Subject: Tethered cleaning drone with spray lance

Hello,

We rent out facade-cleaning machines. We need a tethered multirotor drone that washes walls up to 60 m high, with water and power from the ground. We would take 100 a year. Our customers fly them daily, wet, and not gently.

The hanging hose, water and tether weigh 9.4 kg, and the nozzle 0.1 kg. Our ground unit supplies 800 V DC, and 7 kW must be enough. It pumps 15 L/min at 100 bar through a hose with an M22 x 1.5 nut and a 14 mm spigot. Nozzles plug into a quarter-inch quick socket. The water path must pass a 200 bar test. Allow for 100 N of nozzle recoil and a 270 N pull from a snagged tether.

The nozzle must sit at least 400 mm ahead of the blades. Across the blades the aircraft may be 1.8 m wide. Empty, it may weigh 20 kg, a lift for two people. One person must open it in five minutes without tools. Packed, it goes into a van bay of 850 x 700 x 750 mm; one long piece of up to 1.7 m may travel on the shelf above.

If one motor stops, it must still come down under control. If ground power fails, it needs two minutes of flight. It must meet IP54 and survive storage from -20 to 60 °C. Blades will get broken, so they must be changed on site with hand tools.

We know you as a small-batch machining and sheet-metal shop. You have no composite lay-up, and we would not expect more than two injection moulds.

Regards,
Fleet engineering

---

## What the rotors must lift

The chosen pieces add up to about 17.3 kg empty, against an opening budget of 15.5 kg. I size for the higher figure. With 9.5 kg of payload that is 26.8 kg, or 263 N: 66 N per corner in hover. For gusts and control each corner must reach 130 N.

The jet leaves at √(2 × 10 MPa / 1000 kg/m³) = 141 m/s. At 0.25 kg/s it pushes back with 35 N, which the aircraft meets by leaning atan(35/263) = 8°. The mounts must hold 100 N.

## Eight rotors inside 1.8 m

| Layout at the width limit | Result |
|---|---|
| Four single rotors, 885 mm | Largest disc area, but one stopped motor leaves a corner without lift |
| Eight in one plane, 506 mm | Survives a stopped motor, but has eight arms to fold, lock and pack |
| Four coaxial pairs, 570 mm | 1,570 mm wide, four arms; the lower rotors work in the upper ones' wash |

I take the pairs and pay in power. A pair's ideal hover power is 66^1.5 / √(2 × 1.2 × 0.255) = 685 W. Four pairs at 60% efficiency need about 4.6 kW.

The rotor axes stand 1,000 mm apart. That leaves 383 mm of arm between rotor axis and lock, so the 261 mm blades fold onto the arm. A foam holder still goes on inboard of their tips.

## Arms that pass each other when folded

An arm reaches 479 mm beyond its joint face. Folded straight down from 357 mm it would hit the floor. Folded flat, front and rear arms would clash, since their joints are only 396 mm apart along the body.

So each hinge pin leans 13° across the arm. Front arms fold back and up, rear arms forward and down. They snap into clips 77 mm above and 82 mm below the arm plane. The pin also leans 9° along the arm, so forks and sockets are handed.

The locked joint sees 130 N × 427 mm = 55 N·m. A side latch would leave the pin's play in the load path: 0.1 mm across a 43 mm joint becomes 1 mm at the rotor. Instead an M45 x 1.5 union sleeve draws the socket's flange onto the fork's face. Once its sprung catch is pulled, twelve turns free it, and it stays on the arm. The 32 x 29 mm carbon tube sees 130 × 375 / 1,047 mm³ = 47 MPa where it leaves the socket.

## Rotor drive

Each rotor is a direct-drive outrunner of 190 rpm/V.

| | Hover | Peak | Available |
|---|---|---|---|
| Lift per pair | 66 N | 130 N | – |
| Speed | 4,770 rpm (500 rad/s) | 6,700 rpm (702 rad/s) | 8,400 rpm unloaded at 44.4 V |
| Torque per motor | 4,600 W / 8 / 500 rad/s = 1.15 N·m | 1.15 × 130/66 = 2.3 N·m | 1.4 rated, 2.5 peak |
| Phase current at 0.05 N·m/A | 23 A | 46 A | 60 A controller |

The 8 mm shaft runs in two 688 bearings, one located and one floating on a 50 N spring.

A blade pulls about 2 kN at 6,700 rpm. Its 18 mm eye round a 9 mm brass bush leaves 2 × 4.5 × 7.5 = 67 mm², so 30 MPa on average and more at the hole's edge. Four screws release a hub plate and both blades.

## Power from the ground, and without it

Four 50 V, 35 A modules could give 7 kW, but would then draw 7 / 0.977 = 7.2 kW. Each is therefore set to stop at 32.5 A, which makes 6.5 kW together. They sit in a sealed case under the belly, over fins cooled by two blowers. The case hangs by studs in notched rails: unplug it, free the tether's lead, open two latches, slide it 16 mm back, and it drops off the rails.

A 44.4 V, 7 Ah battery sits under the canopy. At 80% use it gives 311 Wh × 0.8 / 4.6 kW = 3.2 minutes. A power switch with an ideal diode in each input keeps either source from feeding the other. The diodes also block braking current, so the controllers must limit regeneration.

Each arm's leads run inside its tube, coiled to give the slack that folding draws out. Every controller has its own keyed plug.

## A lance that carries water and stays straight

A 3/8 inch steel tube holds the pressure, but its second moment is only 325 mm⁴. A 14 x 10 mm carbon tube round it adds 1,395 mm⁴. The steel moves 1,410 × 17e-6 × 40 = 1 mm between 20 °C and either storage limit. The two are therefore fixed together only at the inlet, and the carbon tube ends 2 mm short of the outlet nipple.

At 200 bar the liner's thread root sees 20 × 3.16 / 0.95 = 67 MPa.

Hose and tether hang from a hook on the lance, under the middle of the rotors. Hung from the inlet instead, the same 95 N would act 0.26 m aft and pitch the aircraft with 25 N·m. Two hinged caps with thumb screws release the lance.

## Pieces, materials and processes

| Pieces | Material | Process, and what it asks |
|---|---|---|
| Centre plates | 6061-T6, 2 mm | Laser-cut flat; no lay-up needed |
| Forks, sockets, lock sleeves | 7075-T6 | Turned; fork and socket then milled at the pin's angle, and the socket's 18 catch holes milled round it |
| Motor blocks and lids, root blocks, converter case | 6061-T6 | Milled; inside corners take the cutter's radius |
| Motor bases, bell caps | 6061-T6 | Turned; bearing seats and press fits unanodised |
| Rotor cans; shafts | S235 steel; stainless 303 | Turned |
| Blades, 1,600 a year | PA6-GF30 | Injection-moulded in two moulds, one per hand, parted along the edges |
| Walls, clips, elbows, camera bracket | PA12 | Nylon powder printing, no tools |
| Canopy | ASA, 2.1 mm | Vacuum-formed; sides lean 3° |
| Converter lid and shroud, battery strap | 5052-H32 | Laser-cut; shroud and strap bent |
| Legs, skids, crossbars | 6061-T6 tube | Sawn, drilled where bolted |
| Lance fittings | Brass C360, stainless 303, 6061-T6 | Turned |

Arm and lance tubes, bearings, stators, magnets, controllers, converter modules, blowers, battery, avionics, quick coupler, sleeve catches and arm labels are bought.

## Build order and repair

Root blocks, rails and landing gear go onto the bottom plate, then walls, clips, power board and converter. The arms are pinned on and plugged in while the body is open. The top plate closes it, followed by battery, canopy, lance and propellers.

A blade is a field job. A damaged arm is a workshop job, because its pin is pressed in and its plug lies under the top plate.

## Check against the brief

| Target | Verdict |
|---|---|
| 9.4 kg hung, 0.1 kg nozzle, 60 m | Hover takes 263 N; 6.5 kW gives about 263 × (6.5/4.6)^(2/3) = 331 N; to be flown |
| 800 V, 7 kW | Hover about 4.6 kW. At its limit of 6.5 kW the converter draws 6.5 / 0.977 = 6.65 kW, which leaves 350 W for the tether. At 7,000 / 800 = 8.75 A its two cores may then have 4.6 ohms together; power, tether and cooling to be tested |
| M22 x 1.5 hose, quarter-inch socket | Thread and socket met as drawn; the bore for the 14 mm spigot is also drawn at 14 mm and still needs its clearance |
| 15 L/min at 100 bar | About 1.5 bar lost in the lance's steel tube; flow to be tested |
| 200 bar | Met on strength, 67 MPa against a yield of about 205 MPa; each lance is pressure-tested |
| 100 N recoil | Lance held by friction under the thumb screws; to be tested |
| 270 N snag | Rear crossbar about 170 MPa with the hose on, against a yield of about 240 MPa; leg collars hold by friction, to be pull-tested. This is strength only: 263 + 270 N is more than the rotors' 4 × 130 N. The flight controller therefore compares the rotors' lift with the weight due at that height. At 60 N too much it stops climbing and sinks until the tether slackens. Up to there the rotors need 4.6 × (323/263)^1.5 = 6.3 kW. That is only 3% under the converter's limit and rests on the assumed 60%, so hover power must be measured, and the 60 N lowered if need be. A rear corner then lifts 66 + 60 × 0.7 / 2 = 87 N. The pull sits 0.2 m aft and loads the rear rotors most, so this is to be tested in flight |
| Nozzle 400 mm ahead | Met, 459 mm to the coupler's end |
| 1.8 m wide | Met, 1,570 mm |
| 20 kg empty | About 17.3 kg; to be weighed |
| Opened in five minutes, no tools | No tools needed; time to be tested |
| Van bay | Met, about 740 x 620 x 650 mm in 850 x 700 x 750 mm |
| Long piece 1.7 m | Met, 1,507 mm |
| One motor stopped | Balance needs about 45 N on that corner and its opposite and 87 N on the other two. That is up to 1.6 N·m a motor against 1.4 rated, so the windings get 1.3 times their rated heat. How long they bear it is to be worked out against a descent from 60 m; heat and control are to be tested in flight |
| Two minutes without ground power | 3.2 minutes by calculation; to be tested |
| IP54 | To be tested |
| -20 to 60 °C | Lance has the travel; whole aircraft to be tested |
| Blades changed on site | Four screws and hand tools; blades go on in pairs matched by weight, and balance after a change on site is to be tested |
| Daily, wet, rough use | Not shown; landing loads and the life of bearings and hinges are to be worked out |
| 100 a year, two moulds, no lay-up | Two moulds and no lay-up, met; machine hours for 100 are to be added up |

Trade-offs, and what must still change:

- All eight motors at peak need about 4.6 × (130/66)^1.5 = 12.7 kW. When the battery helps, the bus sags to 44.4 V, where the two sources give 130 + 130 A, or 11.5 kW. So 130 N is for single corners, not all four together.
- A lower rotor's peak lift of about 65 N exceeds its bearing's 50 N spring, so preload is lost for those seconds. In hover it holds. A stronger spring must be chosen, or the bearing's life without preload worked out.
- Stress at the edge of the blade's eye may reach about 70 MPa at top speed. It needs a spin and fatigue test. A thrown blade can injure, so the eye needs a larger section, and so does the blade's neck beside it, which has no more. That need is missed so far: both are to be worked out from the wet nylon's fatigue strength; the hub grows with the eye.
- A rear arm swings down when unlocked and must be lowered by hand. To spare fingers, one hand must hold the arm while the other turns the sleeve, and a yellow label on top of each rear arm says so. A label only warns: a brake or catch that holds the freed arm must still be added.
- A lock sleeve tightened by hand to about 8 N·m presses the joint with roughly 1 kN. On a ring 37 to 43 mm across, that keeps the faces fully closed only up to 1 kN × 9 mm = 9 N·m. In flight, with 28 N·m in hover and up to 55 N·m, they can part slightly on one side, held by the sleeve's lip. How far, and the fatigue of lip and thread, must be worked out before release; the arm's stiffness is to be tested. Such working could shake a sleeve loose past a 10 N ball plunger and let a front arm fold in flight. Each sleeve therefore has a sprung 3 mm pin, which drops into one of 18 holes round the socket and blocks its turning. The pin is held out while the sleeve is tightened. Let go between two holes, it lets the sleeve turn back by up to 20° before it drops in, which leaves 0.08 mm of play in the joint but keeps the arm from folding. That is 0.8 mm at the rotor, which the sleeve was meant to remove, so the catch needs finer steps.

The model that follows still lacks the larger blade eye and neck, the finer catch, the hold for a freed rear arm and the clearance for the hose's spigot. They hold up its release.

design.py (build123d, millimetres) builds the pieces and their assembly, and ends with product, the parts list, where each made piece names the folder of its shop programs. Its other words: bodies: what moves as one, the first standing still; joins: how the copies of a body hold; joints: a tree, each at 0 in the pose drawn; stops: copies that meet at the end of a range; couples: gears, screws, belts and cables; cables: drawn only; order: each copy with the way it comes from, and how far; show: about six seconds of the product at work; bends: pressed aside as the other moves; yearly: how many are made in a year; spec: the ratings, loads, sizes and flows of such a product; drives: what moves each axis; tools: tool points with their payload; balances: it walks, flies, swims or balances. Part 1 of 5:

FILE: design.py
"""Tethered X8 facade-cleaning drone: four folding arms, eight rotors and a ground-fed spray lance."""

import functools
import math

from build123d import *


# ---------------------------------------------------------------- layout
# u runs outward along an arm from the middle of the body, t across it.
ROTOR_SPACING = 1000
ROTOR_U = ROTOR_SPACING / math.sqrt(2)
ARM_Z = 357
CORNERS = {"front right": (1, -1), "front left": (-1, -1), "rear right": (1, 1), "rear left": (-1, 1)}
PITCH = {2: 0.4, 3: 0.5, 4: 0.7, 5: 0.8}
CLEAR = {2: 2.2, 3: 3.4, 4: 4.5}
PILOT_D, PILOT_DEPTH = 2.3, 9  # for 2.9 tapping screws in nylon
CLINCH_D = 4.2

# ---------------------------------------------------------------- centre frame
PLATE_T = 2
FRAME_GAP = 48
FLOOR_Z, DECK_Z = ARM_Z - FRAME_GAP / 2, ARM_Z + FRAME_GAP / 2  # inner faces of the plates
BELLY_Z, TOP_Z = FLOOR_Z - PLATE_T, DECK_Z + PLATE_T  # outer faces
WALL_T, WALL_INSET = 2.5, 2
WALL_X, NOSE_Y, NOSE_X, NOSE_CORNER_Y = 113, -245, 87, -220
TAIL_Y, TAIL_X, TAIL_CORNER_Y = 205, 89, 182
CHIN_Y, CHIN_X, CHIN_CORNER = -257, 96, (119, -229)  # the bottom plate's nose
EAR_HALF, PLATE_R = 24, 3
SILL_X = 122  # the top plate's edge between the arms
WALL_BOSS_D = 8
WALL_SCREWS = {"nose": [(52, -240.5), (108.5, -175)], "side": [(108.5, -60), (108.5, 0), (108.5, 60)], "tail": [(55, 200.5), (108.5, 160)]}
SPACER_D, SPACER_THREAD, SPACERS = 6, 8, [(45, -110), (45, 100)]
DECK_WINDOWS = [(0, 75, 64, 116), (0, -29, 110, 24), (0, -150, 36, 100), (0, 178, 150, 24), (56, -217, 60, 22), (-56, -217, 60, 22), (82, -72, 34, 56), (-82, -72, 34, 56)]  # x, y, width, length
WINDOW_R = 8
GROMMET_HOLE, GROMMET_BORE = 12, 8.5
BELLY_GROMMETS = [(20, 178), (36, 178), (0, -205), (4, 178)]  # they also drain the body
SWITCH_D, SWITCH_PITCH, SWITCH_X, SWITCH_Y = 12, 0.75, -40, 180  # latching main switch under the tail
FRAME_EARTH = (-18, 160)  # the frame's earth stud

ROOT_U, ROOT_L, ROOT_HALF, ROOT_LEAN = 226, 28, 28, 19
ROOT_SCREWS = (16, 30)  # along and across the arm
ROOT_THREAD = 7.5

# ---------------------------------------------------------------- arm hinge (z along the arm from the joint's face, x toward the fold)
FACE_U = 280
HINGE_LEAN, FOLD = 13, {-1: 136, 1: 123}  # front arms fold back and up, rear arms forward and down
PIN_SKEW = 9  # the pin also leans along the arm: the arm arrives level at its clip, its weight keeps it there, and its blades pass the other arm
PIN_X, PIN_Z, PIN_D, PIN_L = 23, -23, 5, 28
FORK_D = 50
SPIGOT_D, FORK_BORE, FORK_MOUTH = 36, 25, 35  # an arm's plug passes the bore
FORK_SHOULDER = ROOT_U + ROOT_L / 2 - FACE_U
FORK_END, FORK_STEP = FORK_SHOULDER - ROOT_L, -34
LUG_D, LUG_HALF, LUG_FROM, LUG_TO, LUG_FILLET = 62, 14, -31, -16, 4
LOCK_D, LOCK_PITCH, LOCK_L, LOCK_RELIEF = 45, 1.5, 13, 42.6  # M45 x 1.5 on the fork's nose
FLANGE_D, FLANGE_L = 43, 12  # the sleeve's lip draws this flange onto the fork's face
SLOT_W, SLOT_DEPTH = 14.2, 10  # its floor lies so far behind the pin
TONGUE_W, TONGUE_X, EYE_R, TONGUE_BLANK, TONGUE_RELIEF = 12, 14.5, 6, 60, 8
BUSH_D, BUSH_L, BUSH_FLANGE_D, BUSH_FLANGE_T = 7, 5, 11, 1
SOCKET_L, SOCKET_D, CROSS_Z, CROSS_ANGLE, CROSS_HEAD = 52, 38.5, 47, 45, 5.7  # the cross screws' heads also stop the unscrewed sleeve
SOCKET_BORE, SOCKET_FLOOR = 27, 3
SLEEVE_D, SLEEVE_FROM, SLEEVE_TO, SLEEVE_BAND, SLEEVE_NOSE, SLEEVE_TURNS = 54, -15, 44, (31, 37), 46, 12
SLEEVE_PLAY, SLEEVE_THREAD_TO, SLEEVE_RECESS, SLEEVE_MOUTH = 0.1, 1, 46, 42.5
DRAG_RING, DRAG_Z, DRAG_GROOVE = (38, 2), 22, (41.9, 2.7)  # an O-ring in the lip brakes the sleeve and keeps spray out
PLUNGER_Z, PLUNGER_D, PLUNGER_L, PLUNGER_HOLE, PLUNGER_HOLES = 16, 6, 7, (3.5, 2.2), 18  # the sleeve's sprung pin drops into one of the socket's holes and blocks its turning
LABEL_U, LABEL_L, LABEL_T = 350, 40, 0.2  # on top of a rear arm, between the unscrewed sleeve and the clip
TUBE_D, TUBE_BORE, TUBE_L, BOND = 32, 29, 400, 0.2
ARM_CORES, CORE_R = {"plus": (5, 210), "minus": (5, 330), "signal": (3, 90)}, 5  # each lead's diameter and its angle round the arm's axis
COIL_FROM, COIL_PITCH, COIL_R, COIL_TURNS, SPLICE_U = FACE_U + 35, 80, 10, 4, 645  # the leads lie coiled in the tube and give the 60 that folding draws out
BUNG_T, BUNG_GRIP = 8, 0.6  # keeps out of the body what gets into the hinge

# ---------------------------------------------------------------- arm clips (1: upper, -1: lower)
CLIP_Y, CLIP_R, CLIP_JAW, CLIP_STALK = {1: -10, -1: 7}, {1: 27, -1: 30}, {1: 8, -1: 10}, {1: 30, -1: 37}
CLIP_T, CLIP_SLANT, CLIP_NECK_R, CLIP_TIP_R = 12, 51, 12, 2
CLIP_RIB, CLIP_WEB, CLIP_RIB_PITCH, CLIP_RIB_ANGLE, CLIP_SPOKES, CLIP_SEAT_RIM = 2, 3, 24, 100, (120, 180, 240), (20, 22)
CLIP_PLAY, CLIP_LAND, CLIP_TRACK = 0.1, 0.3, {1: 4, -1: 6}  # the tube comes in so many degrees off level
CORD_D, CORD_GROOVE, CORD_SQUEEZE, CORD_WRAP = 3, 3.05, 0.3, 208  # a rubber cord sunk in the seat grips the tube, which squeezes its ends by 0.8 as it passes
CLIP_TAB_X, CLIP_TAB_HALF, CLIP_SCREWS = {1: 133, -1: 150}, 17, {1: (127,), -1: (120, 145)}  # the top and the bottom plate hold the clips' roots between them

# ---------------------------------------------------------------- motor block (x outward from the rotor axis)
BLOCK_L, BLOCK_W, BLOCK_H, BLOCK_R, BLOCK_WALL = 104, 64, 46, 3, 2
BAY_FROM, BAY_TO, LEDGE_Y, BAY_R = -22, 23, 23.5, 4.5  # room for the controllers
LID_T, LID_PAD, LID_PLAY, LID_THREAD = 2, 2, 0.15, 7.5
LID_SCREWS = [(x, y) for x in (-43, -28, 28, 43) for y in (-27.5, 27.5)]
SADDLE_BORE, SADDLE_L, SADDLE_EYE = TUBE_D + 0.1, 28, 27  # the tube is bedded in epoxy, up to a shoulder
CLOCK_X = -38  # a screw through the saddle's floor clocks the block on the tube and keeps it on
CAP_X, CAP_L, CAP_W, CAP_TOP, CAP_GAP, CAP_SCREWS, CAP_THREAD = -35.5, 22, 46, 19, 0.5, (13, 39.5), 7.5
ESC_FROM, ESC_TO, ESC_W, ESC_H, ESC_SCREWS = -21, 46, 36, 13, (-17, 26)
ESC_SOCKET_AT, ESC_SOCKET_L, ESC_PLUG, ESC_PLUG_PITCH, ESC_PHASE_X = (-1, 9.5), 12, (16, 7.6, 14), 7.2, 14  # XT60 with signal pins
ESC_LOOP = (24, -3)  # the centre of the loop in which a controller's leads lie, so that its lid lifts off

# ---------------------------------------------------------------- motor (z from the lid's outer face)
MOTOR_D, MOTOR_BORE = 61, 58
MOTOR_PILOT, PILOT_H, MOTOR_PCD = 20, 1.5, 35
BASE_RIM, BASE_H, STATOR_SEAT_D, BEARING_TUBE_D, BASE_TOP, BASE_BORE = 1.5, 6.5, 26, 22, 32, 14
VENT_D, VENT_R, PHASE_D = 9, 23.5, 3.4
BEARING_D, BEARING_W, BEARING_RING, SHAFT_D = 16, 5, 10.6, 8  # 688-2RS
BEARING_Z = (2.5, BASE_TOP - BEARING_W)
SNAP_RING, SNAP_GAP, SNAP_GROOVE = (16.6, 13.1, 1), 4, 1.1  # SB 16 keeps the locating bearing on its shoulder
PRELOAD_SPRING = (15.8, 14, 1)
RING_SCREWS, SKIRT_SCREW_Z, CAN_SCREW_Z, SKIRT_THREAD = 6, 4, 35.3, 4.5
SKIRT_TOP, SKIRT_SLOTS, SKIRT_SLOT_Z, SKIRT_SLOT_H, SKIRT_SAW_D, SKIRT_SAW_AT = 13, 4, 8, 3, 32, 40
CAN_FROM, CAN_TO = 13.5, 37.5
STATOR_D, STATOR_Z, STATOR_H, TEETH, POLES, AIR_GAP = 52, 14, 18, 24, 28, 0.4
BELL_D, BELL_RIM, BELL_TOP, BELL_FLAT, BELL_SPIGOT, BELL_RING, BELL_FLOOR, BELL_BOSS = 62, 40, 44.5, 30, 33, 51, 37, 10.4
SPOKES, SPOKE_W, BELL_WINDOW, BELL_WINDOW_R = 4, 8, (31, 50), 3
SHAFT_SEAT_D = SHAFT_D + 0.025  # pressed into the bell
SHAFT_HEAD_D, SHAFT_HEAD_H, SHAFT_END, SHAFT_THREAD = 12, 2.5, BEARING_Z[0] + 0.3, 11

# ---------------------------------------------------------------- propeller, 22.4 x 7.6 inch
PIVOT_X, HUB_T, HUB_WAIST, HUB_RING_D, HUB_FILLET, HUB_PCD, HUB_POST_D = 24, 4, 10, 18, 3.2, 20, 7
HUB_PLATE_T, HUB_BOSS_T, HUB_CHAMFER = 2.5, 4.5, 1
BLADE_EYE_D = 18
BLADE_ROOT_T, BLADE_SHANK, BLADE_SHANK_T, BLADE_NECK_W, BLADE_DRAFT = 7.5, (11, 19), 4.5, 14, 1
PIVOT_D, WASHER_T, WASHER_D, WAVE_GAP = 6, 0.5, 14, 0.7  # a wave washer presses the washers on the bush
BLADE_BUSH = (9, PIVOT_D + 0.1, BLADE_ROOT_T)  # knurled and moulded in
HUB_GAP = WAVE_GAP + BLADE_ROOT_T + 2 * WASHER_T
BLADE_TOE = 3.95  # folded, each blade of a pair is turned in so far that the one lies on the other
BLADE_PAST = math.degrees(math.acos((BLADE_EYE_D + HUB_POST_D) / (2 * PIVOT_X - HUB_PCD)))  # swung right round, its shank meets a post so far past square
BLADE_SEAT = WAVE_GAP + WASHER_T + BLADE_ROOT_T / 2
# distance from the pivot, chord, thickness, pitch angle, sweep of the mid-chord
BLADE_ROWS = [(12, 16, 4.3, 0, 0), (21, 17.5, 4.4, 0, 0), (32, 23, 4.4, 11, -0.5), (45, 34, 4.3, 19, -1.5), (62, 44, 4.2, 20, -2.5), (85, 47, 4, 17, -3), (115, 44, 3.6, 13, -2.5),
              (150, 39, 3.1, 10, -2), (190, 32, 2.5, 8, -1.5), (225, 25, 2, 7, -1.5), (248, 17, 1.6, 6, -3), (261, 7, 1.2, 6, -6)]
CAMBER = 0.03

HOLDER_T, HOLDER_TOP, HOLDER_BOTTOM, HOLDER_W, HOLDER_FOOT_W, HOLDER_THROAT = 15, 96, -39, 112, 68, 25
HOLDER_WINDOW, HOLDER_WINDOW_R = (88, 56, 88), 3  # width, from, to
HOLDER_GRIP, HOLDER_CUT, HOLDER_AWAY = 1, 0.5, 320  # firm EVA foam, 45 Shore C and 100 g/l
HOLDER_ON_U = 410  # it goes on the arm here, inboard of the blades' tips, and is slid out over them; it stays on when the arms are folded
# by corner and rotor (1: upper, -1: lower); angles count away from nose and tail, toward the aircraft's side
HOLDERS = {("front right", 1): (465, 7), ("front left", 1): (499, 0), ("rear right", 1): (560, -7), ("rear right", -1): (547, -13),
           ("rear left", 1): (491, -31), ("rear left", -1): (475, 3)}  # u, and its tilt on the tube
STOWED = {("front right", 1): (12, 2.5), ("front right", -1): (-2, -2), ("front left", 1): (9, 0), ("front left", -1): (-5, -4),
          ("rear right", 1): (0, -3.5), ("rear right", -1): (0, -1), ("rear left", 1): (0, -4.5), ("rear left", -1): (0, 1)}  # how the hub is turned, and where its blades point

# ---------------------------------------------------------------- canopy and sensors
CANOPY_T, CANOPY_EDGE_R, CANOPY_CORNER_R = 2.1, 5, 10
CANOPY_DRAFT = 3  # the upright sides lean in to leave the tool
CANOPY_SEAL, CANOPY_SEAL_X = (8, 296, 6), 117.5  # foam on the top plate, which each arch squeezes by a third
CANOPY_PLAN = [(97, -263), (121, -232), (121, 190), (97, 222)]
CANOPY_HEM, CANOPY_BROW, CANOPY_BROW_X, CANOPY_ARCH, CANOPY_ARCH_Y = 344, 357, 73, 387, 165
# y, top of the spine, its half width, foot of the spine, knee and rim of the shoulder
CANOPY_NOSE = [(-270, 412, 35, 386, 384, 381), (-250, 426, 35.5, 399, 396, 390), (-230, 437, 36, 410, 406, 397), (-205, 449, 37, 422, 416, 401), (-178, 458.5, 37.5, 432, 425, 403.5), (-150, 462.5, 38, 436, 429, 404)]
CANOPY_TAIL = [(150, *CANOPY_NOSE[-1][1:]), (170, 460, 38, 433.5, 427, 403), (190, 452, 37, 425.5, 420, 400), (210, 440.5, 36, 414, 409, 393), (230, 426, 35, 400, 396, 385)]
SPINE_FLARE, SPINE_R, SPINE_FOOT_R, KNEE_X, KNEE_R, RIM_X = 11, 18, 11, 92, 70, 135
SPINE_Z = CANOPY_NOSE[-1][1]
CANOPY_SCREW_Y, CANOPY_SCREW_X, CANOPY_SCREW_Z = -222, 70, 362  # two in its sides, two in its tail
BEZEL_W, BEZEL_Z, BEZEL_Y, BEZEL_R, BEZEL_GAP = 61, (351, 406), (-261, -241), 10, 0.7
RADAR_W, RADAR_H, RADAR_T, RADAR_Z, RADAR_SCREWS = 45, 42, 15, 376, 32
SCANNER_Y, SCANNER_D, SCANNER_H, SCANNER_BASE_D, SCANNER_BASE_H, SCANNER_SCREWS, SCANNER_LEAD = -120, 53, 63.5, 56.5, 14, 30, 12
STUB_D, STUB_H = 15, 41
WHIP_AT, WHIP_L, WHIP_HOLE, SMA_D, SMA_PITCH = (90, -251), 93, 6.5, 6.35, 25.4 / 36  # SMA, 1/4-36 UNS
WHIP_WAYS = {1: (62, 21, -63), -1: (-76, 52, -10)}  # as they are set by hand
CAMERA_Y, CAMERA_DEPTH, CAMERA_Z, CAMERA_H, CAMERA_SCREWS, LAMP_X = -264, 30, 297.5, 30, (-256, -240), 25.5
LENS_D, LAMP_D, LAMP_LOBES, CAMERA_CHIN = 6, 14, 10, 7
BRACKET_W, BRACKET_T, BRACKET_SCREW, CHEEK_X = 32, 3, (12, 341.5), 10

# ---------------------------------------------------------------- electrics
BOARD_SIZE, BOARD_T, BOARD_R, BOARD_SCREWS, STANDOFF_L = (140, 120), 2, 4, (70, 100), 8
BOARD_Z = BELLY_Z + STANDOFF_L
ARM_PLUG_X, TERMINAL_X, TERMINAL_Y, HARNESS_Y = 52, (9, 22.5), (53, 39.5), -37  # four terminals of 85 A a pole
PLUG_SIZE, PLUG_PITCH = (21, 10.3, 16), 10.9  # XT90; the length is what stands out of the socket
PLUG_Y, PLUG_LEVEL = BOARD_SIZE[1] / 2 + 2, BOARD_Z + BOARD_T + PLUG_SIZE[1] / 2
BUS_PLUG, BUS_PITCH, SIGNAL_PLUG = (34, 16, 26), 16, (8, 4, 6)
POWER_SIZE, POWER_Y, POWER_SCREWS, POWER_LEVEL = (70, 60, 28), 115, (60, 50), FLOOR_Z + 21  # the power switch
BATTERY_W, BATTERY_L, BATTERY_H, BATTERY_Y, BATTERY_PLUG = 160, 160, 34, 70, (60, 22)
PAD_T, PAD_SQUEEZE, PAD_SIZE, PAD_X, BATTERY_PLAY = 6, 2, (14, 88), 72, 1.5  # the pads lie beside the strap's walls, where it is stiff
STRAP_T, STRAP_R, STRAP_W, STRAP_FOOT, STRAP_TAB_W, STRAP_TAB_H, STRAP_SCREWS, STRAP_WINDOW = 1, 1, 90, 16, 30, 18, (184, 66), (52, 60)
FC_Y, FC_MOUNTS, FC_EAR_T = -75, (72, 36), PLATE_T
DAMPER_D, DAMPER_H, DAMPER_WALL, DAMPER_NECK, DAMPER_BORE, DAMPER_HEAD_D, DAMPER_HEAD_H = 14, 12, 0.8, 6, 3, 8.5, 2
FC_PORTS = {"rear left": (-25, 1), "front left": (-15, 1), "board": (-5, 1), "power": (5, 1), "front right": (15, 1), "rear right": (25, 1),
            "radio": (-22, -1), "scanner": (-7, -1), "radar": (7, -1), "receiver": (22, -1)}  # x, and its rear or front face
RADIO_AT, RECEIVER_AT, UNIT_SCREWS = (-58, -165), (58, -165), 40

# ---------------------------------------------------------------- converter (from the middle of the case's underside)
CASE_W, CASE_L, CASE_H, CASE_R, CASE_Y, CASE_Z = 160, 224, 39.5, 2, -18, 281.5
CASE_FLOOR, CASE_WALL, CASE_END, CASE_SKIRT, CASE_CORNER_R, CASE_CHAMFER = 18, 3.5, 8, 1.8, 3.2, 0.7
FIN_T, FIN_PITCH, FINS, FIN_H, FIN_Y, BAY_H, BRICK_CHANNEL_H = 2, 7.2, 21, 15, (-94, 20), 15.5, 9
CASE_LID_T, GASKET_T, GASKET_GAP, GASKET_LAND, CASE_PAD, CASE_THREAD = 2, 2, 1.4, 2, 6, 7.5  # the lid is screwed down hard on pads, and squeezes the sponge by 30%
CASE_SCREWS = [(x, y) for x in (77, -77) for y in (-109, -54.5, 0, 54.5, 109)] + [(0, -109), (0, 109)]
BRICK_SIZE, BRICK_X, BRICK_Y, BRICK_SCREWS, BRICK_THREAD = (35.5, 111, 9.4), (-54, -18, 18, 54), -32.5, 96, 5.5
FUSE_SIZE, FUSE_AT, FUSE_SCREWS, FUSE_EAR_T = (54, 18, 18), (-26, 64), 64, 2
BLOWER_FUSE_SIZE, BLOWER_FUSE_AT, BLOWER_FUSE_SCREWS = (28, 10, 14), (56, 70), 38  # it lies along the case, behind the last brick
BOSS_D, BOSS_H, BOSS_THREAD, CASE_EARTH, EARTH_LUG_T = 8, 9, 8, (-48, 88), 0.8  # the earth boss is left bare
PORT_Z, GLAND_X, VENT_X, BUS_X = 28, {"tether": -14, "blowers": -35}, -66, 28
GLAND_D, GLAND_PITCH, GLAND_L, GLAND_FLATS = 12, 1.5, 22, 15  # M12 x 1.5
BUS_CUTOUT, BUS_FLANGE, BUS_SCREWS, WALL_THREAD = (30, 13), (50, 19, 3.5), 42, 5.3
BLOWER_D, BLOWER_H, BLOWER_AT, BLOWER_EAR, BLOWER_EAR_T, BLOWER_EYE, BLOWER_NOTCH = 75, 15, (38, 72), 29, 3, 52, (6, 4)
BLOWER_LEAD_D, NOTCH_LIP = 3, 1.5  # a grommet in the notch holds the lead off the shroud's edge
SHROUD_SCREWS, SHROUD_BOSS = [(x, y) for x in (76.5, -76.5) for y in (-104.5, 30, 108.5)], 7
SLOT_WIDTH, EXHAUST_Y = 4, (-108, -86)  # no finger passes the shroud's slots
EAR_X, EAR_W, EAR_H, CHEEK_Z, CHEEK_OUT = 47, (24, 12), 6, (17, 29), 2  # the front's two ears and two cheeks
STUD_AT, STUD_D, STUD_BORE, STUD_HEAD_D, STUD_HEAD_T, STUD_SLIDE = (56, 105.5), 6.4, 3.1, 12, 2, 16
RAIL_X, RAIL_HEAD, RAIL_HEAD_T, RAIL_STEM, RAIL_H, RAIL_PLAY, RAIL_SCREWS, RAIL_THREAD = 66, 13, 2, 7, 7.7, 0.3, (-90, 0, 80), 7.5
LATCH_W, LATCH_T, LATCH_Z = 7, 3, 34

# ---------------------------------------------------------------- landing gear
BAR_X, BAR_Y, BAR_Z = 155, 199, 182  # where a crossbar's axis meets a leg's
SPLAY_X, SPLAY_Y = 18.5, 30
LEG_D, LEG_WALL, BAR_D, BAR_WALL = 20, 1.2, 12, 1.5
ELBOW_D, ELBOW_BEND, ELBOW_LEG, ELBOW_SKID, ELBOW_BORE = 30, 22, 92, 65, 17
ELBOW_SEAT = 40  # from the corner to the tubes' ends
SHOE_W, SHOE_HEEL, SHOE_T, SHOE_SCREWS, SHOE_BOSS, SHOE_FLOOR, SHOE_BOLT, SHOE_FILLET, SHOE_D = 26, -21, 7, (32, 15), 44, 19, 32, 4.5, 24.5
COLLAR_D, COLLAR_H, COLLAR_PIVOT, COLLAR_EAR_T, COLLAR_FILLET = 25, 12, 18.5, 3, 2
COLLAR_DRAW = 1  # how far the ears can close before they reach the tongue
BAR_END_D, BAR_END_TONGUE, BAR_END_EYE, BAR_END_FROM, BAR_END_FLOOR, BAR_END_TO, BAR_END_BOLT = 15, 3, 4.5, 8, 10, 25, 17
TETHER_X, TETHER_OFF, TETHER_D, PLUG_Z = -18, 11.5, 4.5, 83
GRIP_W, GRIP_FRONT, GRIP_HALF, GRIP_TOP, GRIP_TAB, GRIP_CAP = 19, 10, 9, 17, 8, (5.5, 10)  # the tether's clamp lies behind the bar
GRIP_BORE, GRIP_SLEEVE_D, GRIP_SCREWS = 6.4, 7, 12.4  # the cap squeezes a rubber sleeve on the lead
HOOK_EYE, HOOK_EYE_D, HOOK_EYE_T, HOOK_WIRE, HOOK_W, HOOK_L = (0, -15, -12.5), 6, 5, 4, 20, 40

# ---------------------------------------------------------------- lance (z along it, forward from the front clamp)
LANCE_DROOP, LANCE_RISE = 2.2, 19
LANCE_D, LANCE_BORE, LINER_D, LINER_WALL = 14, 10, 25.4 * 3 / 8, 1.6  # the liner is 3/8 inch tube, which slides in and is held by its two fittings
LANCE_FROM, LANCE_TO = -425, 985
LINER_THREAD, LINER_PITCH, LINER_CORE = 12, 25.4 / 24, 8.5  # 3/8-24 UNF, sealed for good with anaerobic resin at both ends
HANGER_Z, HANGER_D, HANGER_EYE_R, HANGER_DROP = -200, 22, 7, 15.5  # hose and tether hang here, under the middle of the rotors
FITTING_D, FITTING_BORE, NIPPLE_L = 18, 7, 25
G14_D, G14_PITCH, G14_L = 13.16, 1.337, 11  # G1/4, ISO 228
BONDED_SEAL, SEAL_SEAT_D = (18.7, 14, 1.5), 18.9  # the stock size for G1/4, between the nipple's shoulder and the coupler
INLET_SOCKET = 16  # glued over the carbon tube, so that the liner's thread isn't bent
INLET_D, INLET_PITCH, INLET_THREAD, INLET_L, INLET_HEX, INLET_BORE, INLET_DEPTH = 22, 1.5, 12, 36, 24, 14, 13  # M22 x 1.5 hose union with a 14 spigot
TIP_D, TIP_L, TIP_CONE = 24, 90, 15
TIP_BORE, TIP_FLOAT = LANCE_D + 0.2, 2  # the sleeve slides on the carbon tube, which ends short of the nipple, so that the liner grows and shrinks freely
COUPLER_L, COUPLER_HEX, COUPLER_BORE, COUPLER_SLEEVE_D, COUPLER_TRAVEL = 34, 17.5, 11.7, 23, 4  # quarter-inch quick socket
CLAMP_T, CLAMP_RING, CLAMP_FOOT, CLAMP_EAR, CLAMP_SCREW_X, CLAMP_SLIT, CLAMP_FILLET = 18, 21, (14, 10), (17, 11), 12.5, 2, 3.2
CLAMP_PIN, CLAMP_PIN_D, CLAMP_EYE_R = (-12.5, -4.5), 3, 3.5  # the cap swings open, and the lance lifts out for the case
CLAMP_TONGUE, CLAMP_EYE_BORE, CLAMP_SLOT, CLAMP_SLOT_X = 6, CLAMP_PIN_D + 0.05, 6.2, -8.4

# ---------------------------------------------------------------- sizes worked out from those above
LEG_DOWN = Vector(math.tan(math.radians(SPLAY_X)), math.tan(math.radians(SPLAY_Y)), -1).normalized()  # of the rear right leg
LEG_TILT = math.degrees(math.acos(-LEG_DOWN.Z))
LEG_TOP = Vector(BAR_X, BAR_Y, BAR_Z) + LEG_DOWN * ((BELLY_Z - BAR_Z) / LEG_DOWN.Z)
LEG_FOOT = Vector(BAR_X, BAR_Y, BAR_Z) + LEG_DOWN * ((ELBOW_D / 2 - BAR_Z) / LEG_DOWN.Z)
LEG_L = round((LEG_FOOT - LEG_TOP).length - SHOE_FLOOR - ELBOW_SEAT)
ELBOW_LEG_SEAT = (LEG_FOOT - LEG_TOP).length - SHOE_FLOOR - LEG_L
ELBOW_ANGLE = math.degrees(math.acos(LEG_DOWN.Y))
SKID_L = 2 * round(LEG_FOOT.Y - ELBOW_SEAT)
BAR_PIVOT_X = BAR_X - COLLAR_PIVOT / math.sqrt(1 - LEG_DOWN.X**2)
BAR_L = math.floor(2 * (BAR_PIVOT_X - BAR_END_FLOOR))
LANCE_RISE_REAR = LANCE_RISE + 2 * BAR_Y * math.sin(math.radians(LANCE_DROOP))
LINER_L = LANCE_TO - LANCE_FROM + 2 * LINER_THREAD


# ================================================================ features that many pieces share
HERE, FLIP = Location(), Rot(180, 0, 0)
UP, DOWN = (Align.CENTER, Align.CENTER, Align.MIN), (Align.CENTER, Align.CENTER, Align.MAX)


class Bore(BasePartObject):
    """A plain hole down from each location."""

    def __init__(self, d, depth):
        super().__init__(Solid.make_cylinder(d / 2, depth, Plane(origin=(0, 0, -depth))), mode=Mode.SUBTRACT)


def core_depth(d, thread):
    """How deep the tap drill goes for a blind thread."""
    return thread + 2 * PITCH[d]


class TappedHole(BasePartObject):
    """A blind metric thread down from each location, with the rest of its tap drill's hole."""

    def __init__(self, d, thread):
        core, deep = (d - PITCH[d]) / 2, core_depth(d, thread)
        outline = [(0, 0, 0), (d / 2, 0, 0), (d / 2, 0, -thread), (core, 0, -thread), (core, 0, -deep), (0, 0, -deep - 0.6 * core)]
        super().__init__(Solid.revolve(Face(Wire.make_polygon(outline)), 360, Axis.Z), mode=Mode.SUBTRACT)


def half_section(profile):
    """The section of a round piece from (diameter, z) points."""
    with BuildSketch(Plane.XZ) as section:
        Polygon(*[(d / 2, z) for d, z in profile], align=None)
    return section.sketch


def facing(point, normal):
    return Location(Plane(origin=point, z_dir=normal))


def radial(d, z, count, start=0):
    """Places evenly round a cylinder, facing out."""
    return [Rot(0, 0, start + 360 * k / count) * Pos(d / 2, 0, z) * Rot(0, 90, 0) for k in range(count)]


def grid(size, centre=(0, 0)):
    return [(centre[0] + i * size[0] / 2, centre[1] + j * size[1] / 2) for i in (-1, 1) for j in (-1, 1)]


def both_sides(points):
    return [(s * x, y) for s in (1, -1) for x, y in points]


def from_above(places, z):
    return [Pos(x, y, z) for x, y in places]


def from_below(places, z):
    return [Pos(x, y, z) * FLIP for x, y in places]


def mirrored(half):
    """A closed outline from its right half."""
    return [*half, *[(-x, y) for x, y in reversed(half)]]


def polar(r, angle):
    return (r * math.cos(math.radians(angle)), r * math.sin(math.radians(angle)))


def point(place, *at):
    return tuple(round(v, 3) for v in (place * Pos(*at)).position)


def way(place, *along):
    return tuple(round(v, 5) for v in ((place * Pos(*along)).position - place.position).normalized())


def on_arm(u, t, sy):
    """Plan position on a right arm; t points away from nose and tail."""
    return ((u + t) / math.sqrt(2), sy * (u - t) / math.sqrt(2))


def arm_frame(sx, sy):
    return Pos(0, 0, ARM_Z) * Rot(0, 0, math.degrees(math.atan2(sy, sx)))


def hinge_frame(sx, sy):
    across, up = polar(1, HINGE_LEAN)
    return arm_frame(sx, sy) * Location(Plane(origin=(FACE_U, 0, 0), x_dir=(0, -sx * sy * across, -sy * up), z_dir=(1, 0, 0)))


def pin_frame(hand):
    """y along the hinge's pin. hand: 1 on the right arms, -1 on the left ones."""
    return Pos(PIN_X, 0, PIN_Z) * Rot(hand * PIN_SKEW, 0, 0)


def folded_frame(sx, sy):
    return hinge_frame(sx, sy) * pin_frame(sx) * Rot(0, FOLD[sy], 0) * pin_frame(sx).inverse()


def shoe_frame(sx, sy):
    return Pos(sx * LEG_TOP.X, sy * LEG_TOP.Y, BELLY_Z) * Rot(0, 0, math.degrees(math.atan2(sy * LEG_DOWN.Y, sx * LEG_DOWN.X)))


ROOT_HOLES = both_sides([on_arm(u, t, sy) for sy in (-1, 1) for u, t in grid(ROOT_SCREWS, (ROOT_U, 0))])
SHOE_HOLES = [point(shoe_frame(*corner), x, y, 0)[:2] for corner in CORNERS.values() for x, y in grid(SHOE_SCREWS)]
WALL_HOLES = both_sides(sum(WALL_SCREWS.values(), []))
RAIL_HOLES = both_sides([(RAIL_X, y) for y in RAIL_SCREWS])
POWER_HOLES = grid(POWER_SCREWS, (0, POWER_Y))
STRAP_HOLES = grid(STRAP_SCREWS, (0, BATTERY_Y))
DAMPER_HOLES = grid(FC_MOUNTS, (0, FC_Y))
UNIT_HOLES = [(x + s * UNIT_SCREWS / 2, y) for x, y in (RADIO_AT, RECEIVER_AT) for s in (-1, 1)]
CLIP_HOLES = {up: both_sides([(x, y) for x in CLIP_SCREWS[up] for y in CLIP_Y.values()]) for up in (1, -1)}
STUB_HOLES = both_sides([on_arm(ROOT_U, 0, -1)])


# ================================================================ centre frame
def plate_outline(nose, up):
    """A centre plate from its nose back: an ear at each arm, and a tab for the clips between them."""
    side, tip, spread = WALL_X + WALL_INSET, ROOT_U + ROOT_L / 2 - 0.5, EAR_HALF * math.sqrt(2)
    waist = SILL_X if up > 0 else side
    flank = {sy: [(side, sy * (side + spread)), on_arm(tip, -EAR_HALF, sy), on_arm(tip, EAR_HALF, sy), (waist, sy * (waist - spread)),
                  (waist, sy * CLIP_TAB_HALF), (CLIP_TAB_X[up], sy * CLIP_TAB_HALF)] for sy in (-1, 1)}
    with BuildSketch() as outline:
        Polygon(*mirrored([*nose, *flank[-1], *reversed(flank[1]), (side, TAIL_CORNER_Y + 1), (TAIL_X + 1, TAIL_Y + WALL_INSET)]), align=None)
        fillet(outline.vertices(), PLATE_R)
    return outline.sketch


def make_bottom_plate():
    notch = BRACKET_W / 2 + 4
    with BuildPart() as plate:
        extrude(plate_outline([(notch, NOSE_Y), (notch, CHIN_Y), (CHIN_X, CHIN_Y), CHIN_CORNER], -1), PLATE_T)
        with BuildSketch():
            for d, places in ((CLEAR[4], [*ROOT_HOLES, *SHOE_HOLES, FRAME_EARTH]), (CLEAR[3], WALL_HOLES + RAIL_HOLES + POWER_HOLES + CLIP_HOLES[-1] + both_sides(SPACERS)), (CLINCH_D, grid(BOARD_SCREWS)),
                              (GROMMET_HOLE, BELLY_GROMMETS), (SWITCH_D + 0.2, [(SWITCH_X, SWITCH_Y)]), (WHIP_HOLE, both_sides([WHIP_AT]))):
                with Locations(*places):
                    Circle(d / 2)
        extrude(amount=PLATE_T, mode=Mode.SUBTRACT)
    return plate.part


def make_top_plate():
    notch, nose = BEZEL_W / 2 + 2, NOSE_Y - WALL_INSET
    with BuildPart() as plate:
        extrude(plate_outline([(notch, BEZEL_Y[1] + 7), (notch, nose), (NOSE_X + 1, nose), (WALL_X + WALL_INSET, NOSE_CORNER_Y - 1)], 1), PLATE_T)
        with BuildSketch():
            for d, places in ((CLEAR[4], ROOT_HOLES + STUB_HOLES), (CLEAR[3], WALL_HOLES + CLIP_HOLES[1] + UNIT_HOLES + both_sides(SPACERS)), (CLINCH_D, STRAP_HOLES), (DAMPER_NECK, DAMPER_HOLES)):
                with Locations(*places):
                    Circle(d / 2)
            for x, y, width, length in DECK_WINDOWS:
                with Locations((x, y)):
                    RectangleRounded(width, length, WINDOW_R)
        extrude(amount=PLATE_T, mode=Mode.SUBTRACT)
    return plate.part


def wall_section(which):
    """The nose, right side or tail wall in plan, from one root block to the next, with its screw bosses."""
    half, block = EAR_HALF - WALL_T, ROOT_U - ROOT_L / 2 - 0.2
    flank = lambda sy: [(WALL_X, sy * (WALL_X + half * math.sqrt(2))), on_arm(ROOT_U, -half, sy), on_arm(ROOT_U, half, sy), (WALL_X, sy * (WALL_X - half * math.sqrt(2)))]
    with BuildSketch() as walls:
        hull = Polygon(*mirrored([(NOSE_X, NOSE_Y), (WALL_X, NOSE_CORNER_Y), *flank(-1), *reversed(flank(1)), (WALL_X, TAIL_CORNER_Y), (TAIL_X, TAIL_Y)]), align=None)
        offset(hull, -WALL_T, kind=Kind.INTERSECTION, mode=Mode.SUBTRACT)
        with PolarLocations(block, 4, 45):
            Rectangle(ROOT_L, 2 * EAR_HALF, align=(Align.MIN, Align.CENTER), mode=Mode.SUBTRACT)
        with Locations(*WALL_HOLES):
            Circle(WALL_BOSS_D / 2)
    return {"nose": walls.faces().sort_by(Axis.Y)[0], "tail": walls.faces().sort_by(Axis.Y)[-1], "side": walls.faces().sort_by(Axis.X)[-1]}[which]


def wall_pilots(places):
    return [facing((x, y, z), (0, 0, z - ARM_Z)) for x, y in places for z in (FLOOR_Z, DECK_Z)]


def canopy_screws(inside=0):
    """The screws through the canopy's skirt, on its outer face or so far inside: the sides' two, then the tail's."""
    across, up = polar(1, CANOPY_DRAFT)
    lean = (CANOPY_SCREW_Z - CANOPY_HEM) * up / across
    sides = [facing((s * (CANOPY_PLAN[1][0] - lean), CANOPY_SCREW_Y, CANOPY_SCREW_Z), (s * across, 0, up)) for s in (1, -1)]
    tail = [facing((s * CANOPY_SCREW_X, CANOPY_PLAN[-1][1] - lean, CANOPY_SCREW_Z), (0, across, up)) for s in (1, -1)]
    return [place * Pos(0, 0, -inside) for place in sides + tail]


def make_side_wall():
    with BuildPart() as wall:
        extrude(Pos(0, 0, FLOOR_Z) * wall_section("side"), FRAME_GAP, dir=(0, 0, 1))
        with Locations(*wall_pilots(WALL_SCREWS["side"])):
            Bore(PILOT_D, PILOT_DEPTH)
    return wall.part


def make_tail_wall():
    with BuildPart() as wall:
        extrude(Pos(0, 0, FLOOR_Z) * wall_section("tail"), FRAME_GAP, dir=(0, 0, 1))
        with Locations(*canopy_screws(CANOPY_T)[2:]):
            Cylinder(5, 15.5, align=(Align.CENTER, Align.CENTER, Align.MAX))
            Bore(PILOT_D, PILOT_DEPTH)
        with Locations(*wall_pilots(both_sides(WALL_SCREWS["tail"]))):
            Bore(PILOT_D, PILOT_DEPTH)
    return wall.part


def bezel_outline(more=0, bottom=BEZEL_Z[0]):
    with BuildSketch() as outline:
        with Locations((0, bottom)):
            Rectangle(BEZEL_W + 2 * more, BEZEL_Z[1] + more - bottom, align=(Align.CENTER, Align.MIN))
        fillet(outline.vertices().group_by(Axis.Y)[-1], BEZEL_R + more)
    return outline.sketch


RADAR_BACK = BEZEL_Y[1] - 3
BRACKET_PLACES = [facing((s * BRACKET_SCREW[0], NOSE_Y, BRACKET_SCREW[1]), (0, -1, 0)) for s in (1, -1)]


def make_nose_wall():
    """The nose wall carries the radar's bezel, which fills the canopy's window."""
    with BuildPart() as wall:
        extrude(Pos(0, 0, FLOOR_Z) * wall_section("nose"), FRAME_GAP, dir=(0, 0, 1))
        extrude(Plane.XZ.offset(-BEZEL_Y[1]) * bezel_outline(), BEZEL_Y[1] - BEZEL_Y[0])
        with BuildSketch(Plane.XZ.offset(-RADAR_BACK)):
            with Locations((0, RADAR_Z)):
                RectangleRounded(RADAR_W + 0.6, RADAR_H + 0.6, 3.3)
        extrude(amount=RADAR_BACK - BEZEL_Y[0], mode=Mode.SUBTRACT)
        chamfer(wall.faces().sort_by(Axis.Y)[0].inner_wires()[0].edges(), 1.5)
        with Locations(facing((0, BEZEL_Y[1], RADAR_Z + 14), (0, 1, 0))):
            Bore(10, 3)
        with Locations(*[facing((s * RADAR_SCREWS / 2, BEZEL_Y[1], RADAR_Z + 14), (0, 1, 0)) for s in (1, -1)]):
            Bore(CLEAR[3], 3)
        with Locations(*BRACKET_PLACES):
            Cylinder(4, PILOT_DEPTH, align=(Align.CENTER, Align.CENTER, Align.MAX))
            Bore(PILOT_D, PILOT_DEPTH)
        with Locations(*[facing((s * (WHIP_AT[0] - 12), NOSE_Y, FLOOR_Z + 20), (0, -1, 0)) for s in (1, -1)]):
            Bore(4, WALL_T)  # antenna leads
        with Locations(*canopy_screws(CANOPY_T)[:2]):
            Cylinder(5, 12, align=(Align.CENTER, Align.CENTER, Align.MAX))
            Bore(PILOT_D, PILOT_DEPTH)
        with Locations(*wall_pilots(both_sides(WALL_SCREWS["nose"]))):
            Bore(PILOT_D, PILOT_DEPTH)
    return wall.part


def make_spacer():
    with BuildPart() as spacer:
        Cylinder(SPACER_D / 2, FRAME_GAP, align=(Align.CENTER, Align.CENTER, Align.MIN))
        chamfer(spacer.edges().filter_by(GeomType.CIRCLE), 0.3)
        with Locations(facing((0, 0, 0), (0, 0, -1)), Pos(0, 0, FRAME_GAP)):
            TappedHole(3, SPACER_THREAD)
    return spacer.part


ROOT_FLAT = ROOT_HALF * math.cos(math.radians(ROOT_LEAN))
ROOT_CROSS = [Rot(ROOT_LEAN - 90 + turn, 0, 0) * Pos(0, 0, ROOT_FLAT) for turn in (0, 180)]
ROOT_TAPS = [facing((x, y, s * FRAME_GAP / 2), (0, 0, s)) for s in (1, -1) for x, y in grid(ROOT_SCREWS)]


def make_root_block():
    """x along the arm. Its flanks are square to the cross screws that clock the fork."""
    top = ROOT_HALF - FRAME_GAP / 2 * math.tan(math.radians(ROOT_LEAN))
    with BuildPart() as block:
        with BuildSketch(Plane.YZ):
            Polygon(*mirrored([(top, -FRAME_GAP / 2), (ROOT_HALF, 0), (top, FRAME_GAP / 2)]), align=None)
            Circle(SPIGOT_D / 2, mode=Mode.SUBTRACT)
        extrude(amount=ROOT_L / 2, both=True)
        chamfer(block.edges().filter_by(GeomType.CIRCLE), 0.5)
        with Locations(*ROOT_TAPS):
            TappedHole(4, ROOT_THREAD)
        with Locations(*ROOT_CROSS):
            Bore(4.1, ROOT_FLAT)
        with Locations((0, 0, FRAME_GAP / 2)):
            Bore(4, FRAME_GAP / 2)  # M4 for a stub antenna
    return block.part


def clip_seat(up):
    """Where the axis of a folded right arm passes the middle of its clip, and its direction."""
    arm = folded_frame(1, -up)
    start, along = Vector(point(arm, 0, 0, 0)), Vector(way(arm, 0, 0, 1))
    return start + along * ((CLIP_Y[up] - start.Y) / along.Y), along


def clip_frame(sx, up):
    """On the folded tube's axis: x outward, y away from the body."""
    centre = clip_seat(up)[0]
    return Location(Plane(origin=(sx * centre.X, centre.Y, centre.Z), x_dir=(sx, 0, 0), z_dir=(0, -sx * up, 0)))


def clip_outline(up):
    """Head, stalk and root."""
    centre, r, jaw = clip_seat(up)[0], CLIP_R[up], CLIP_JAW[up]
    run, rise = polar(1, CLIP_SLANT)
    near, far = (s * FRAME_GAP / 2 - abs(centre.Z - ARM_Z) for s in (1, -1))
    back = lambda y: ((run * y - r) / rise, y)
    front = lambda y: ((run * y - r + CLIP_STALK[up]) / rise, y)
    wall, toe = WALL_X + 0.5 - centre.X, CLIP_TAB_X[-1] - centre.X
    with BuildSketch() as outline:
        Polygon((wall, far), (toe, far), front(near), front(-r), (jaw, -r), (jaw, r), back(r), back(near), (wall, near), align=None)
        for corner, radius in ((back(r), r), (front(-r), CLIP_NECK_R), ((jaw, r), CLIP_TIP_R), ((jaw, -r), CLIP_TIP_R)):
            fillet(outline.vertices().sort_by_distance((*corner, 0))[0], radius)
    return outline.sketch


def tube_in_clip(up):
    """The tube slants through its clip: its direction, how much longer than wide its section is, and the angle of that length."""
    along = Vector(way(clip_frame(1, up).inverse(), *clip_seat(up)[1]))
    return along, 1 / abs(along.Z), math.degrees(math.atan2(along.Y, along.X))


def clip_mouth(up, less=0):
    """The tube's seat, and the throat that leads into it."""
    along, longer, angle = tube_in_clip(up)
    r = TUBE_D / 2 + CLIP_PLAY - less
    with BuildSketch() as mouth:
        Ellipse(r * longer, r, rotation=angle)
        Rectangle(TUBE_D, 2 * (r + CLIP_PLAY) * math.hypot(1, along.Y / along.Z), rotation=CLIP_TRACK[up], align=(Align.MIN, Align.CENTER))
    return mouth.sketch


def make_clip_cord(up, d=CORD_D):
    """It lines the seat and reaches on past the tube's middle, so that the tube snaps in between its ends."""
    (_, longer, angle), r = tube_in_clip(up), (TUBE_D + CORD_D) / 2 - CORD_SQUEEZE
    with BuildPart() as cord:
        with BuildLine() as path:
            EllipticalCenterArc((0, 0), r * longer, r, start_angle=CLIP_TRACK[up] - angle + 180 - CORD_WRAP / 2, arc_size=CORD_WRAP, rotation=angle)
        with BuildSketch(Plane(origin=path.line @ 0, z_dir=path.line % 0)):
            Circle(d / 2)
        sweep()
    return cord.part

def clip_pockets(up):
    """What lies between the rim and the ribs; the root is solid round its screws."""
    centre, outline = clip_seat(up)[0], clip_outline(up)
    with BuildSketch() as pockets:
        offset(outline, -CLIP_RIB, kind=Kind.INTERSECTION)
        Ellipse(*CLIP_SEAT_RIM, mode=Mode.SUBTRACT)
        Rectangle(TUBE_D, 2 * CLIP_SEAT_RIM[1], align=(Align.MIN, Align.CENTER), mode=Mode.SUBTRACT)
        for angle in CLIP_SPOKES:
            Rectangle(2 * TUBE_D if angle <= 180 else CLIP_R[up] + CLIP_RIB, CLIP_RIB, rotation=angle, align=(Align.MIN, Align.CENTER), mode=Mode.SUBTRACT)
        with Locations(Rot(0, 0, CLIP_SLANT) * Pos(0, CLIP_R[up] - CLIP_STALK[up] / 2)):
            Rectangle(7 * CLIP_RIB_PITCH, CLIP_RIB, align=(Align.MAX, Align.CENTER), mode=Mode.SUBTRACT)
            with Locations(*[(-k * CLIP_RIB_PITCH, 0) for k in range(2, 7)]):
                Rectangle(2 * FRAME_GAP, CLIP_RIB, rotation=CLIP_RIB_ANGLE - CLIP_SLANT, mode=Mode.SUBTRACT)
        with Locations(*[(x - centre.X, up * (z - centre.Z)) for plate, z in ((1, DECK_Z), (-1, FLOOR_Z)) for x in CLIP_SCREWS[plate]]):
            Rectangle(CLIP_T, 2 * (PILOT_DEPTH + CLIP_RIB), mode=Mode.SUBTRACT)
    return [face for face in pockets.faces() if face.area > 20]


def make_arm_clip(sx, up):
    """A folded arm snaps in between its jaws: the upper clips take the front arms, the lower ones the rear arms."""
    outline, mouth, pockets, groove = clip_outline(up) - clip_mouth(up, CLIP_LAND), clip_mouth(up), clip_pockets(up), make_clip_cord(up, CORD_GROOVE)
    pilots = [clip_frame(1, up).inverse() * facing((x, CLIP_Y[up], z), (0, 0, plate)) for plate, z in ((1, DECK_Z), (-1, FLOOR_Z)) for x in CLIP_SCREWS[plate]]
    with BuildPart() as clip:
        extrude(outline, CLIP_T / 2, both=True)
        for s in (1, -1):
            extrude([Pos(0, 0, s * CLIP_WEB / 2) * face for face in pockets], CLIP_T, dir=(0, 0, s), mode=Mode.SUBTRACT)
        extrude(mouth, CLIP_T, dir=tube_in_clip(up)[0], both=True, mode=Mode.SUBTRACT)  # the lands that the tube bears on
        add(groove, mode=Mode.SUBTRACT)
        with Locations(*pilots):
            Bore(PILOT_D, PILOT_DEPTH)
        if sx < 0:
            mirror(about=Plane.XY, mode=Mode.REPLACE)
    return clip.part


def make_upper_clip_right():
    return make_arm_clip(1, 1)


def make_upper_clip_left():
    return make_arm_clip(-1, 1)


def make_lower_clip_right():
    return make_arm_clip(1, -1)


def make_lower_clip_left():
    return make_arm_clip(-1, -1)


# ================================================================ canopy
def canopy_section(row, wall):
    """Spine and shoulders across the body at one y."""
    y, top, half, foot, knee, rim = row
    corners = [(RIM_X, CANOPY_HEM - 30), (RIM_X, rim), (KNEE_X, knee), (half + SPINE_FLARE, foot), (half, top)]
    with BuildSketch() as section:
        Polygon(*mirrored(corners), align=None)
        for (x, _), radius in zip(corners[2:], (KNEE_R, SPINE_FOOT_R, SPINE_R)):
            fillet([v for v in section.vertices() if abs(abs(v.X) - x) < 1e-6], radius)
        if wall:
            offset(amount=-wall, kind=Kind.INTERSECTION)
    return Plane.XZ.offset(-y) * section.face()


@functools.cache
def canopy_body(wall, hem):
    """The canopy as a solid down to hem, less a wall of that thickness."""
    lean = math.tan(math.radians(CANOPY_DRAFT))
    with BuildPart() as body:
        loft([canopy_section(row, wall) for row in CANOPY_NOSE])
        extrude(canopy_section(CANOPY_NOSE[-1], wall), CANOPY_TAIL[0][0] - CANOPY_NOSE[-1][0], dir=(0, 1, 0))
        loft([canopy_section(row, wall) for row in CANOPY_TAIL])
        for z in (hem, SPINE_Z + 5):
            with BuildSketch(Plane.XY.offset(z)) as plan:
                Polygon(*mirrored(CANOPY_PLAN), align=None)
                offset(amount=-wall - (z - CANOPY_HEM) * lean, kind=Kind.INTERSECTION)
                fillet(plan.vertices(), CANOPY_CORNER_R - wall)
        loft(ruled=True, mode=Mode.INTERSECT)
        skirt = [f for f in body.faces() if f.bounding_box().min.Z < hem + 1]
        fillet([e for f in skirt for e in f.edges() if e.bounding_box().min.Z > CANOPY_BROW], CANOPY_EDGE_R - wall)
    return body.part


SCANNER_HOLES = grid((SCANNER_SCREWS, SCANNER_SCREWS), (0, SCANNER_Y))
BROW = [(CANOPY_BROW_X, CANOPY_BROW), (CANOPY_PLAN[1][0] - 5, CANOPY_HEM)]


def canopy_brow():
    """What is trimmed off the nose: the raised hem and the radar's window."""
    with BuildSketch() as brow:
        Polygon(*mirrored([(BROW[1][0], CANOPY_HEM - 5), *reversed(BROW)]), align=None)
        fillet(brow.vertices().group_by(Axis.Y)[-1], 30)
        add(bezel_outline(BEZEL_GAP, CANOPY_HEM))
    return Plane.XZ.offset(-NOSE_CORNER_Y) * brow.sketch


def canopy_arch():
    """What is trimmed off each side, over the arms' roots."""
    with BuildSketch(Plane.YZ) as arch:
        with Locations((0, CANOPY_ARCH)):
            RectangleRounded(2 * CANOPY_ARCH_Y, 120, 12, align=(Align.CENTER, Align.MAX))
    return arch.sketch


def make_canopy():
    with BuildPart() as canopy:
        add(canopy_body(0, CANOPY_HEM))
        add(canopy_body(CANOPY_T, CANOPY_HEM - 5), mode=Mode.SUBTRACT)
        extrude(canopy_brow(), 50, dir=(0, -1, 0), mode=Mode.SUBTRACT)
        extrude(canopy_arch(), RIM_X, both=True, mode=Mode.SUBTRACT)
        with Locations(*canopy_screws(-1), *[(x, y, SPINE_Z + 1) for x, y in SCANNER_HOLES]):
            Bore(CLEAR[3], CANOPY_T + 2)
        with Locations((0, SCANNER_Y, SPINE_Z + 1)):
            Bore(SCANNER_LEAD, CANOPY_T + 2)
    return canopy.part


def make_camera_bracket():
    foot = CAMERA_Z + CAMERA_H / 2
    with BuildPart() as bracket:
        with Locations((0, NOSE_Y, BELLY_Z - 1)):
            Box(BRACKET_W, BRACKET_T, BRACKET_SCREW[1] + 5 - BELLY_Z + 1, align=(Align.CENTER, Align.MAX, Align.MIN))
        with Locations((0, CAMERA_Y + CAMERA_DEPTH / 2, foot)):
            Box(2 * CHEEK_X + BRACKET_T, CAMERA_DEPTH - 2, BRACKET_T, align=(Align.CENTER, Align.CENTER, Align.MIN))
        with BuildSketch(Plane.YZ.offset(CHEEK_X), Plane.YZ.offset(-CHEEK_X)):
            Polygon((CAMERA_Y + 1, foot), (CAMERA_Y + CAMERA_DEPTH - 1, foot), (NOSE_Y, BELLY_Z - 1), (NOSE_Y, FLOOR_Z + 3), (NOSE_Y - 9, FLOOR_Z + 3), align=None)
        extrude(amount=BRACKET_T / 2, both=True)
        with Locations(*[place * Pos(0, 0, BRACKET_T) for place in BRACKET_PLACES], *[(0, y, foot + BRACKET_T) for y in CAMERA_SCREWS]):
            Bore(CLEAR[3], BRACKET_T)
    return bracket.part


# ================================================================ arm hinge
FORK_OUTSIDE = [(SPIGOT_D - 1.04, FORK_END), (SPIGOT_D - 0.04, FORK_END + 0.5), (SPIGOT_D - 0.04, FORK_SHOULDER), (FORK_D - 2, FORK_SHOULDER), (FORK_D, FORK_SHOULDER + 1), (FORK_D, LUG_FROM),
                (LUG_D, LUG_FROM), (LUG_D, LUG_TO), (LOCK_RELIEF, LUG_TO), (LOCK_RELIEF, -LOCK_L), (LOCK_D, -LOCK_L), (LOCK_D, -1), (LOCK_D - 2, 0)]
FORK_INSIDE = [(FORK_MOUTH + 2, 0), (FORK_MOUTH, -1), (FORK_MOUTH, FORK_STEP + 3), (FORK_BORE, FORK_STEP), (FORK_BORE, FORK_END + 0.5), (FORK_BORE + 1, FORK_END)]


def fork_screws(hand):
    return radial(SPIGOT_D, ROOT_U - FACE_U, 2, hand * (ROOT_LEAN - HINGE_LEAN))


def along_pin(hand, y):
    """A place on the pin's axis, facing away from its middle."""
    return pin_frame(hand) * facing((0, y, 0), (0, y, 0))


def hinge_fork(hand):
    with BuildPart() as fork:
        revolve(half_section(FORK_OUTSIDE + FORK_INSIDE), Axis.Z)
        with BuildSketch(Plane.XY.offset(LUG_FROM)) as waste:
            Circle(LUG_D)
            Circle(FORK_D / 2, mode=Mode.SUBTRACT)
            Rectangle(LUG_D * 0.75, 2 * LUG_HALF, align=(Align.MIN, Align.CENTER), mode=Mode.SUBTRACT)
            fillet([v for v in waste.vertices() if 0 < v.X < FORK_D / 2 and abs(v.Y) > 1], LUG_FILLET)
        extrude(amount=LUG_TO - LUG_FROM, mode=Mode.SUBTRACT)
        with Locations(pin_frame(1) * Pos(-PIN_X, 0, -SLOT_DEPTH)):
            Box(LUG_D, SLOT_W, LUG_D, align=(Align.MIN, Align.CENTER, Align.MIN), mode=Mode.SUBTRACT)
        with Locations(along_pin(1, FORK_D / 2)):
            Bore(PIN_D - 0.02, FORK_D)
        with Locations(*fork_screws(1)):
            Bore(4, SPIGOT_D / 2)
        if hand < 0:
            mirror(about=Plane.XZ, mode=Mode.REPLACE)
    return fork.part


def make_hinge_fork():
    return hinge_fork(1)


def make_hinge_fork_left():
    return hinge_fork(-1)


SOCKET_OUTSIDE = [(FLANGE_D, 0), (FLANGE_D, FLANGE_L - 0.3), (FLANGE_D - 0.6, FLANGE_L), (SOCKET_D, FLANGE_L), (SOCKET_D, SOCKET_L - 0.8), (SOCKET_D - 1.6, SOCKET_L)]
SOCKET_INSIDE = [(TUBE_D + BOND + 1, SOCKET_L), (TUBE_D + BOND, SOCKET_L - 0.5), (TUBE_D + BOND, SOCKET_FLOOR), (SOCKET_BORE, SOCKET_FLOOR), (SOCKET_BORE, 0)]
SOCKET_SCREWS = radial(SOCKET_D, CROSS_Z, 2, CROSS_ANGLE)
TONGUE_STEP = PIN_Z + EYE_R + 1
TONGUE_CONE = [(TONGUE_BLANK - 10, TONGUE_STEP), (TONGUE_BLANK, TONGUE_STEP - 5)]


def tongue_outline():
    """The tongue along its pin: it passes under the sleeve and turns out to the eye."""
    with BuildSketch() as outline:
        Polygon((TONGUE_X - PIN_X, 2 - PIN_Z), (TONGUE_X - PIN_X, 2), polar(EYE_R, 225), (EYE_R, 0), (EYE_R, 2 - PIN_Z), align=None)
        Circle(EYE_R)
    return outline.sketch


def tongue_root(flank):
    """How far from the pin the overhanging (1) or the open (-1) flank meets the joint's face."""
    along, across = polar(1, PIN_SKEW)
    return (-PIN_Z - flank * across * TONGUE_W / 2) / along
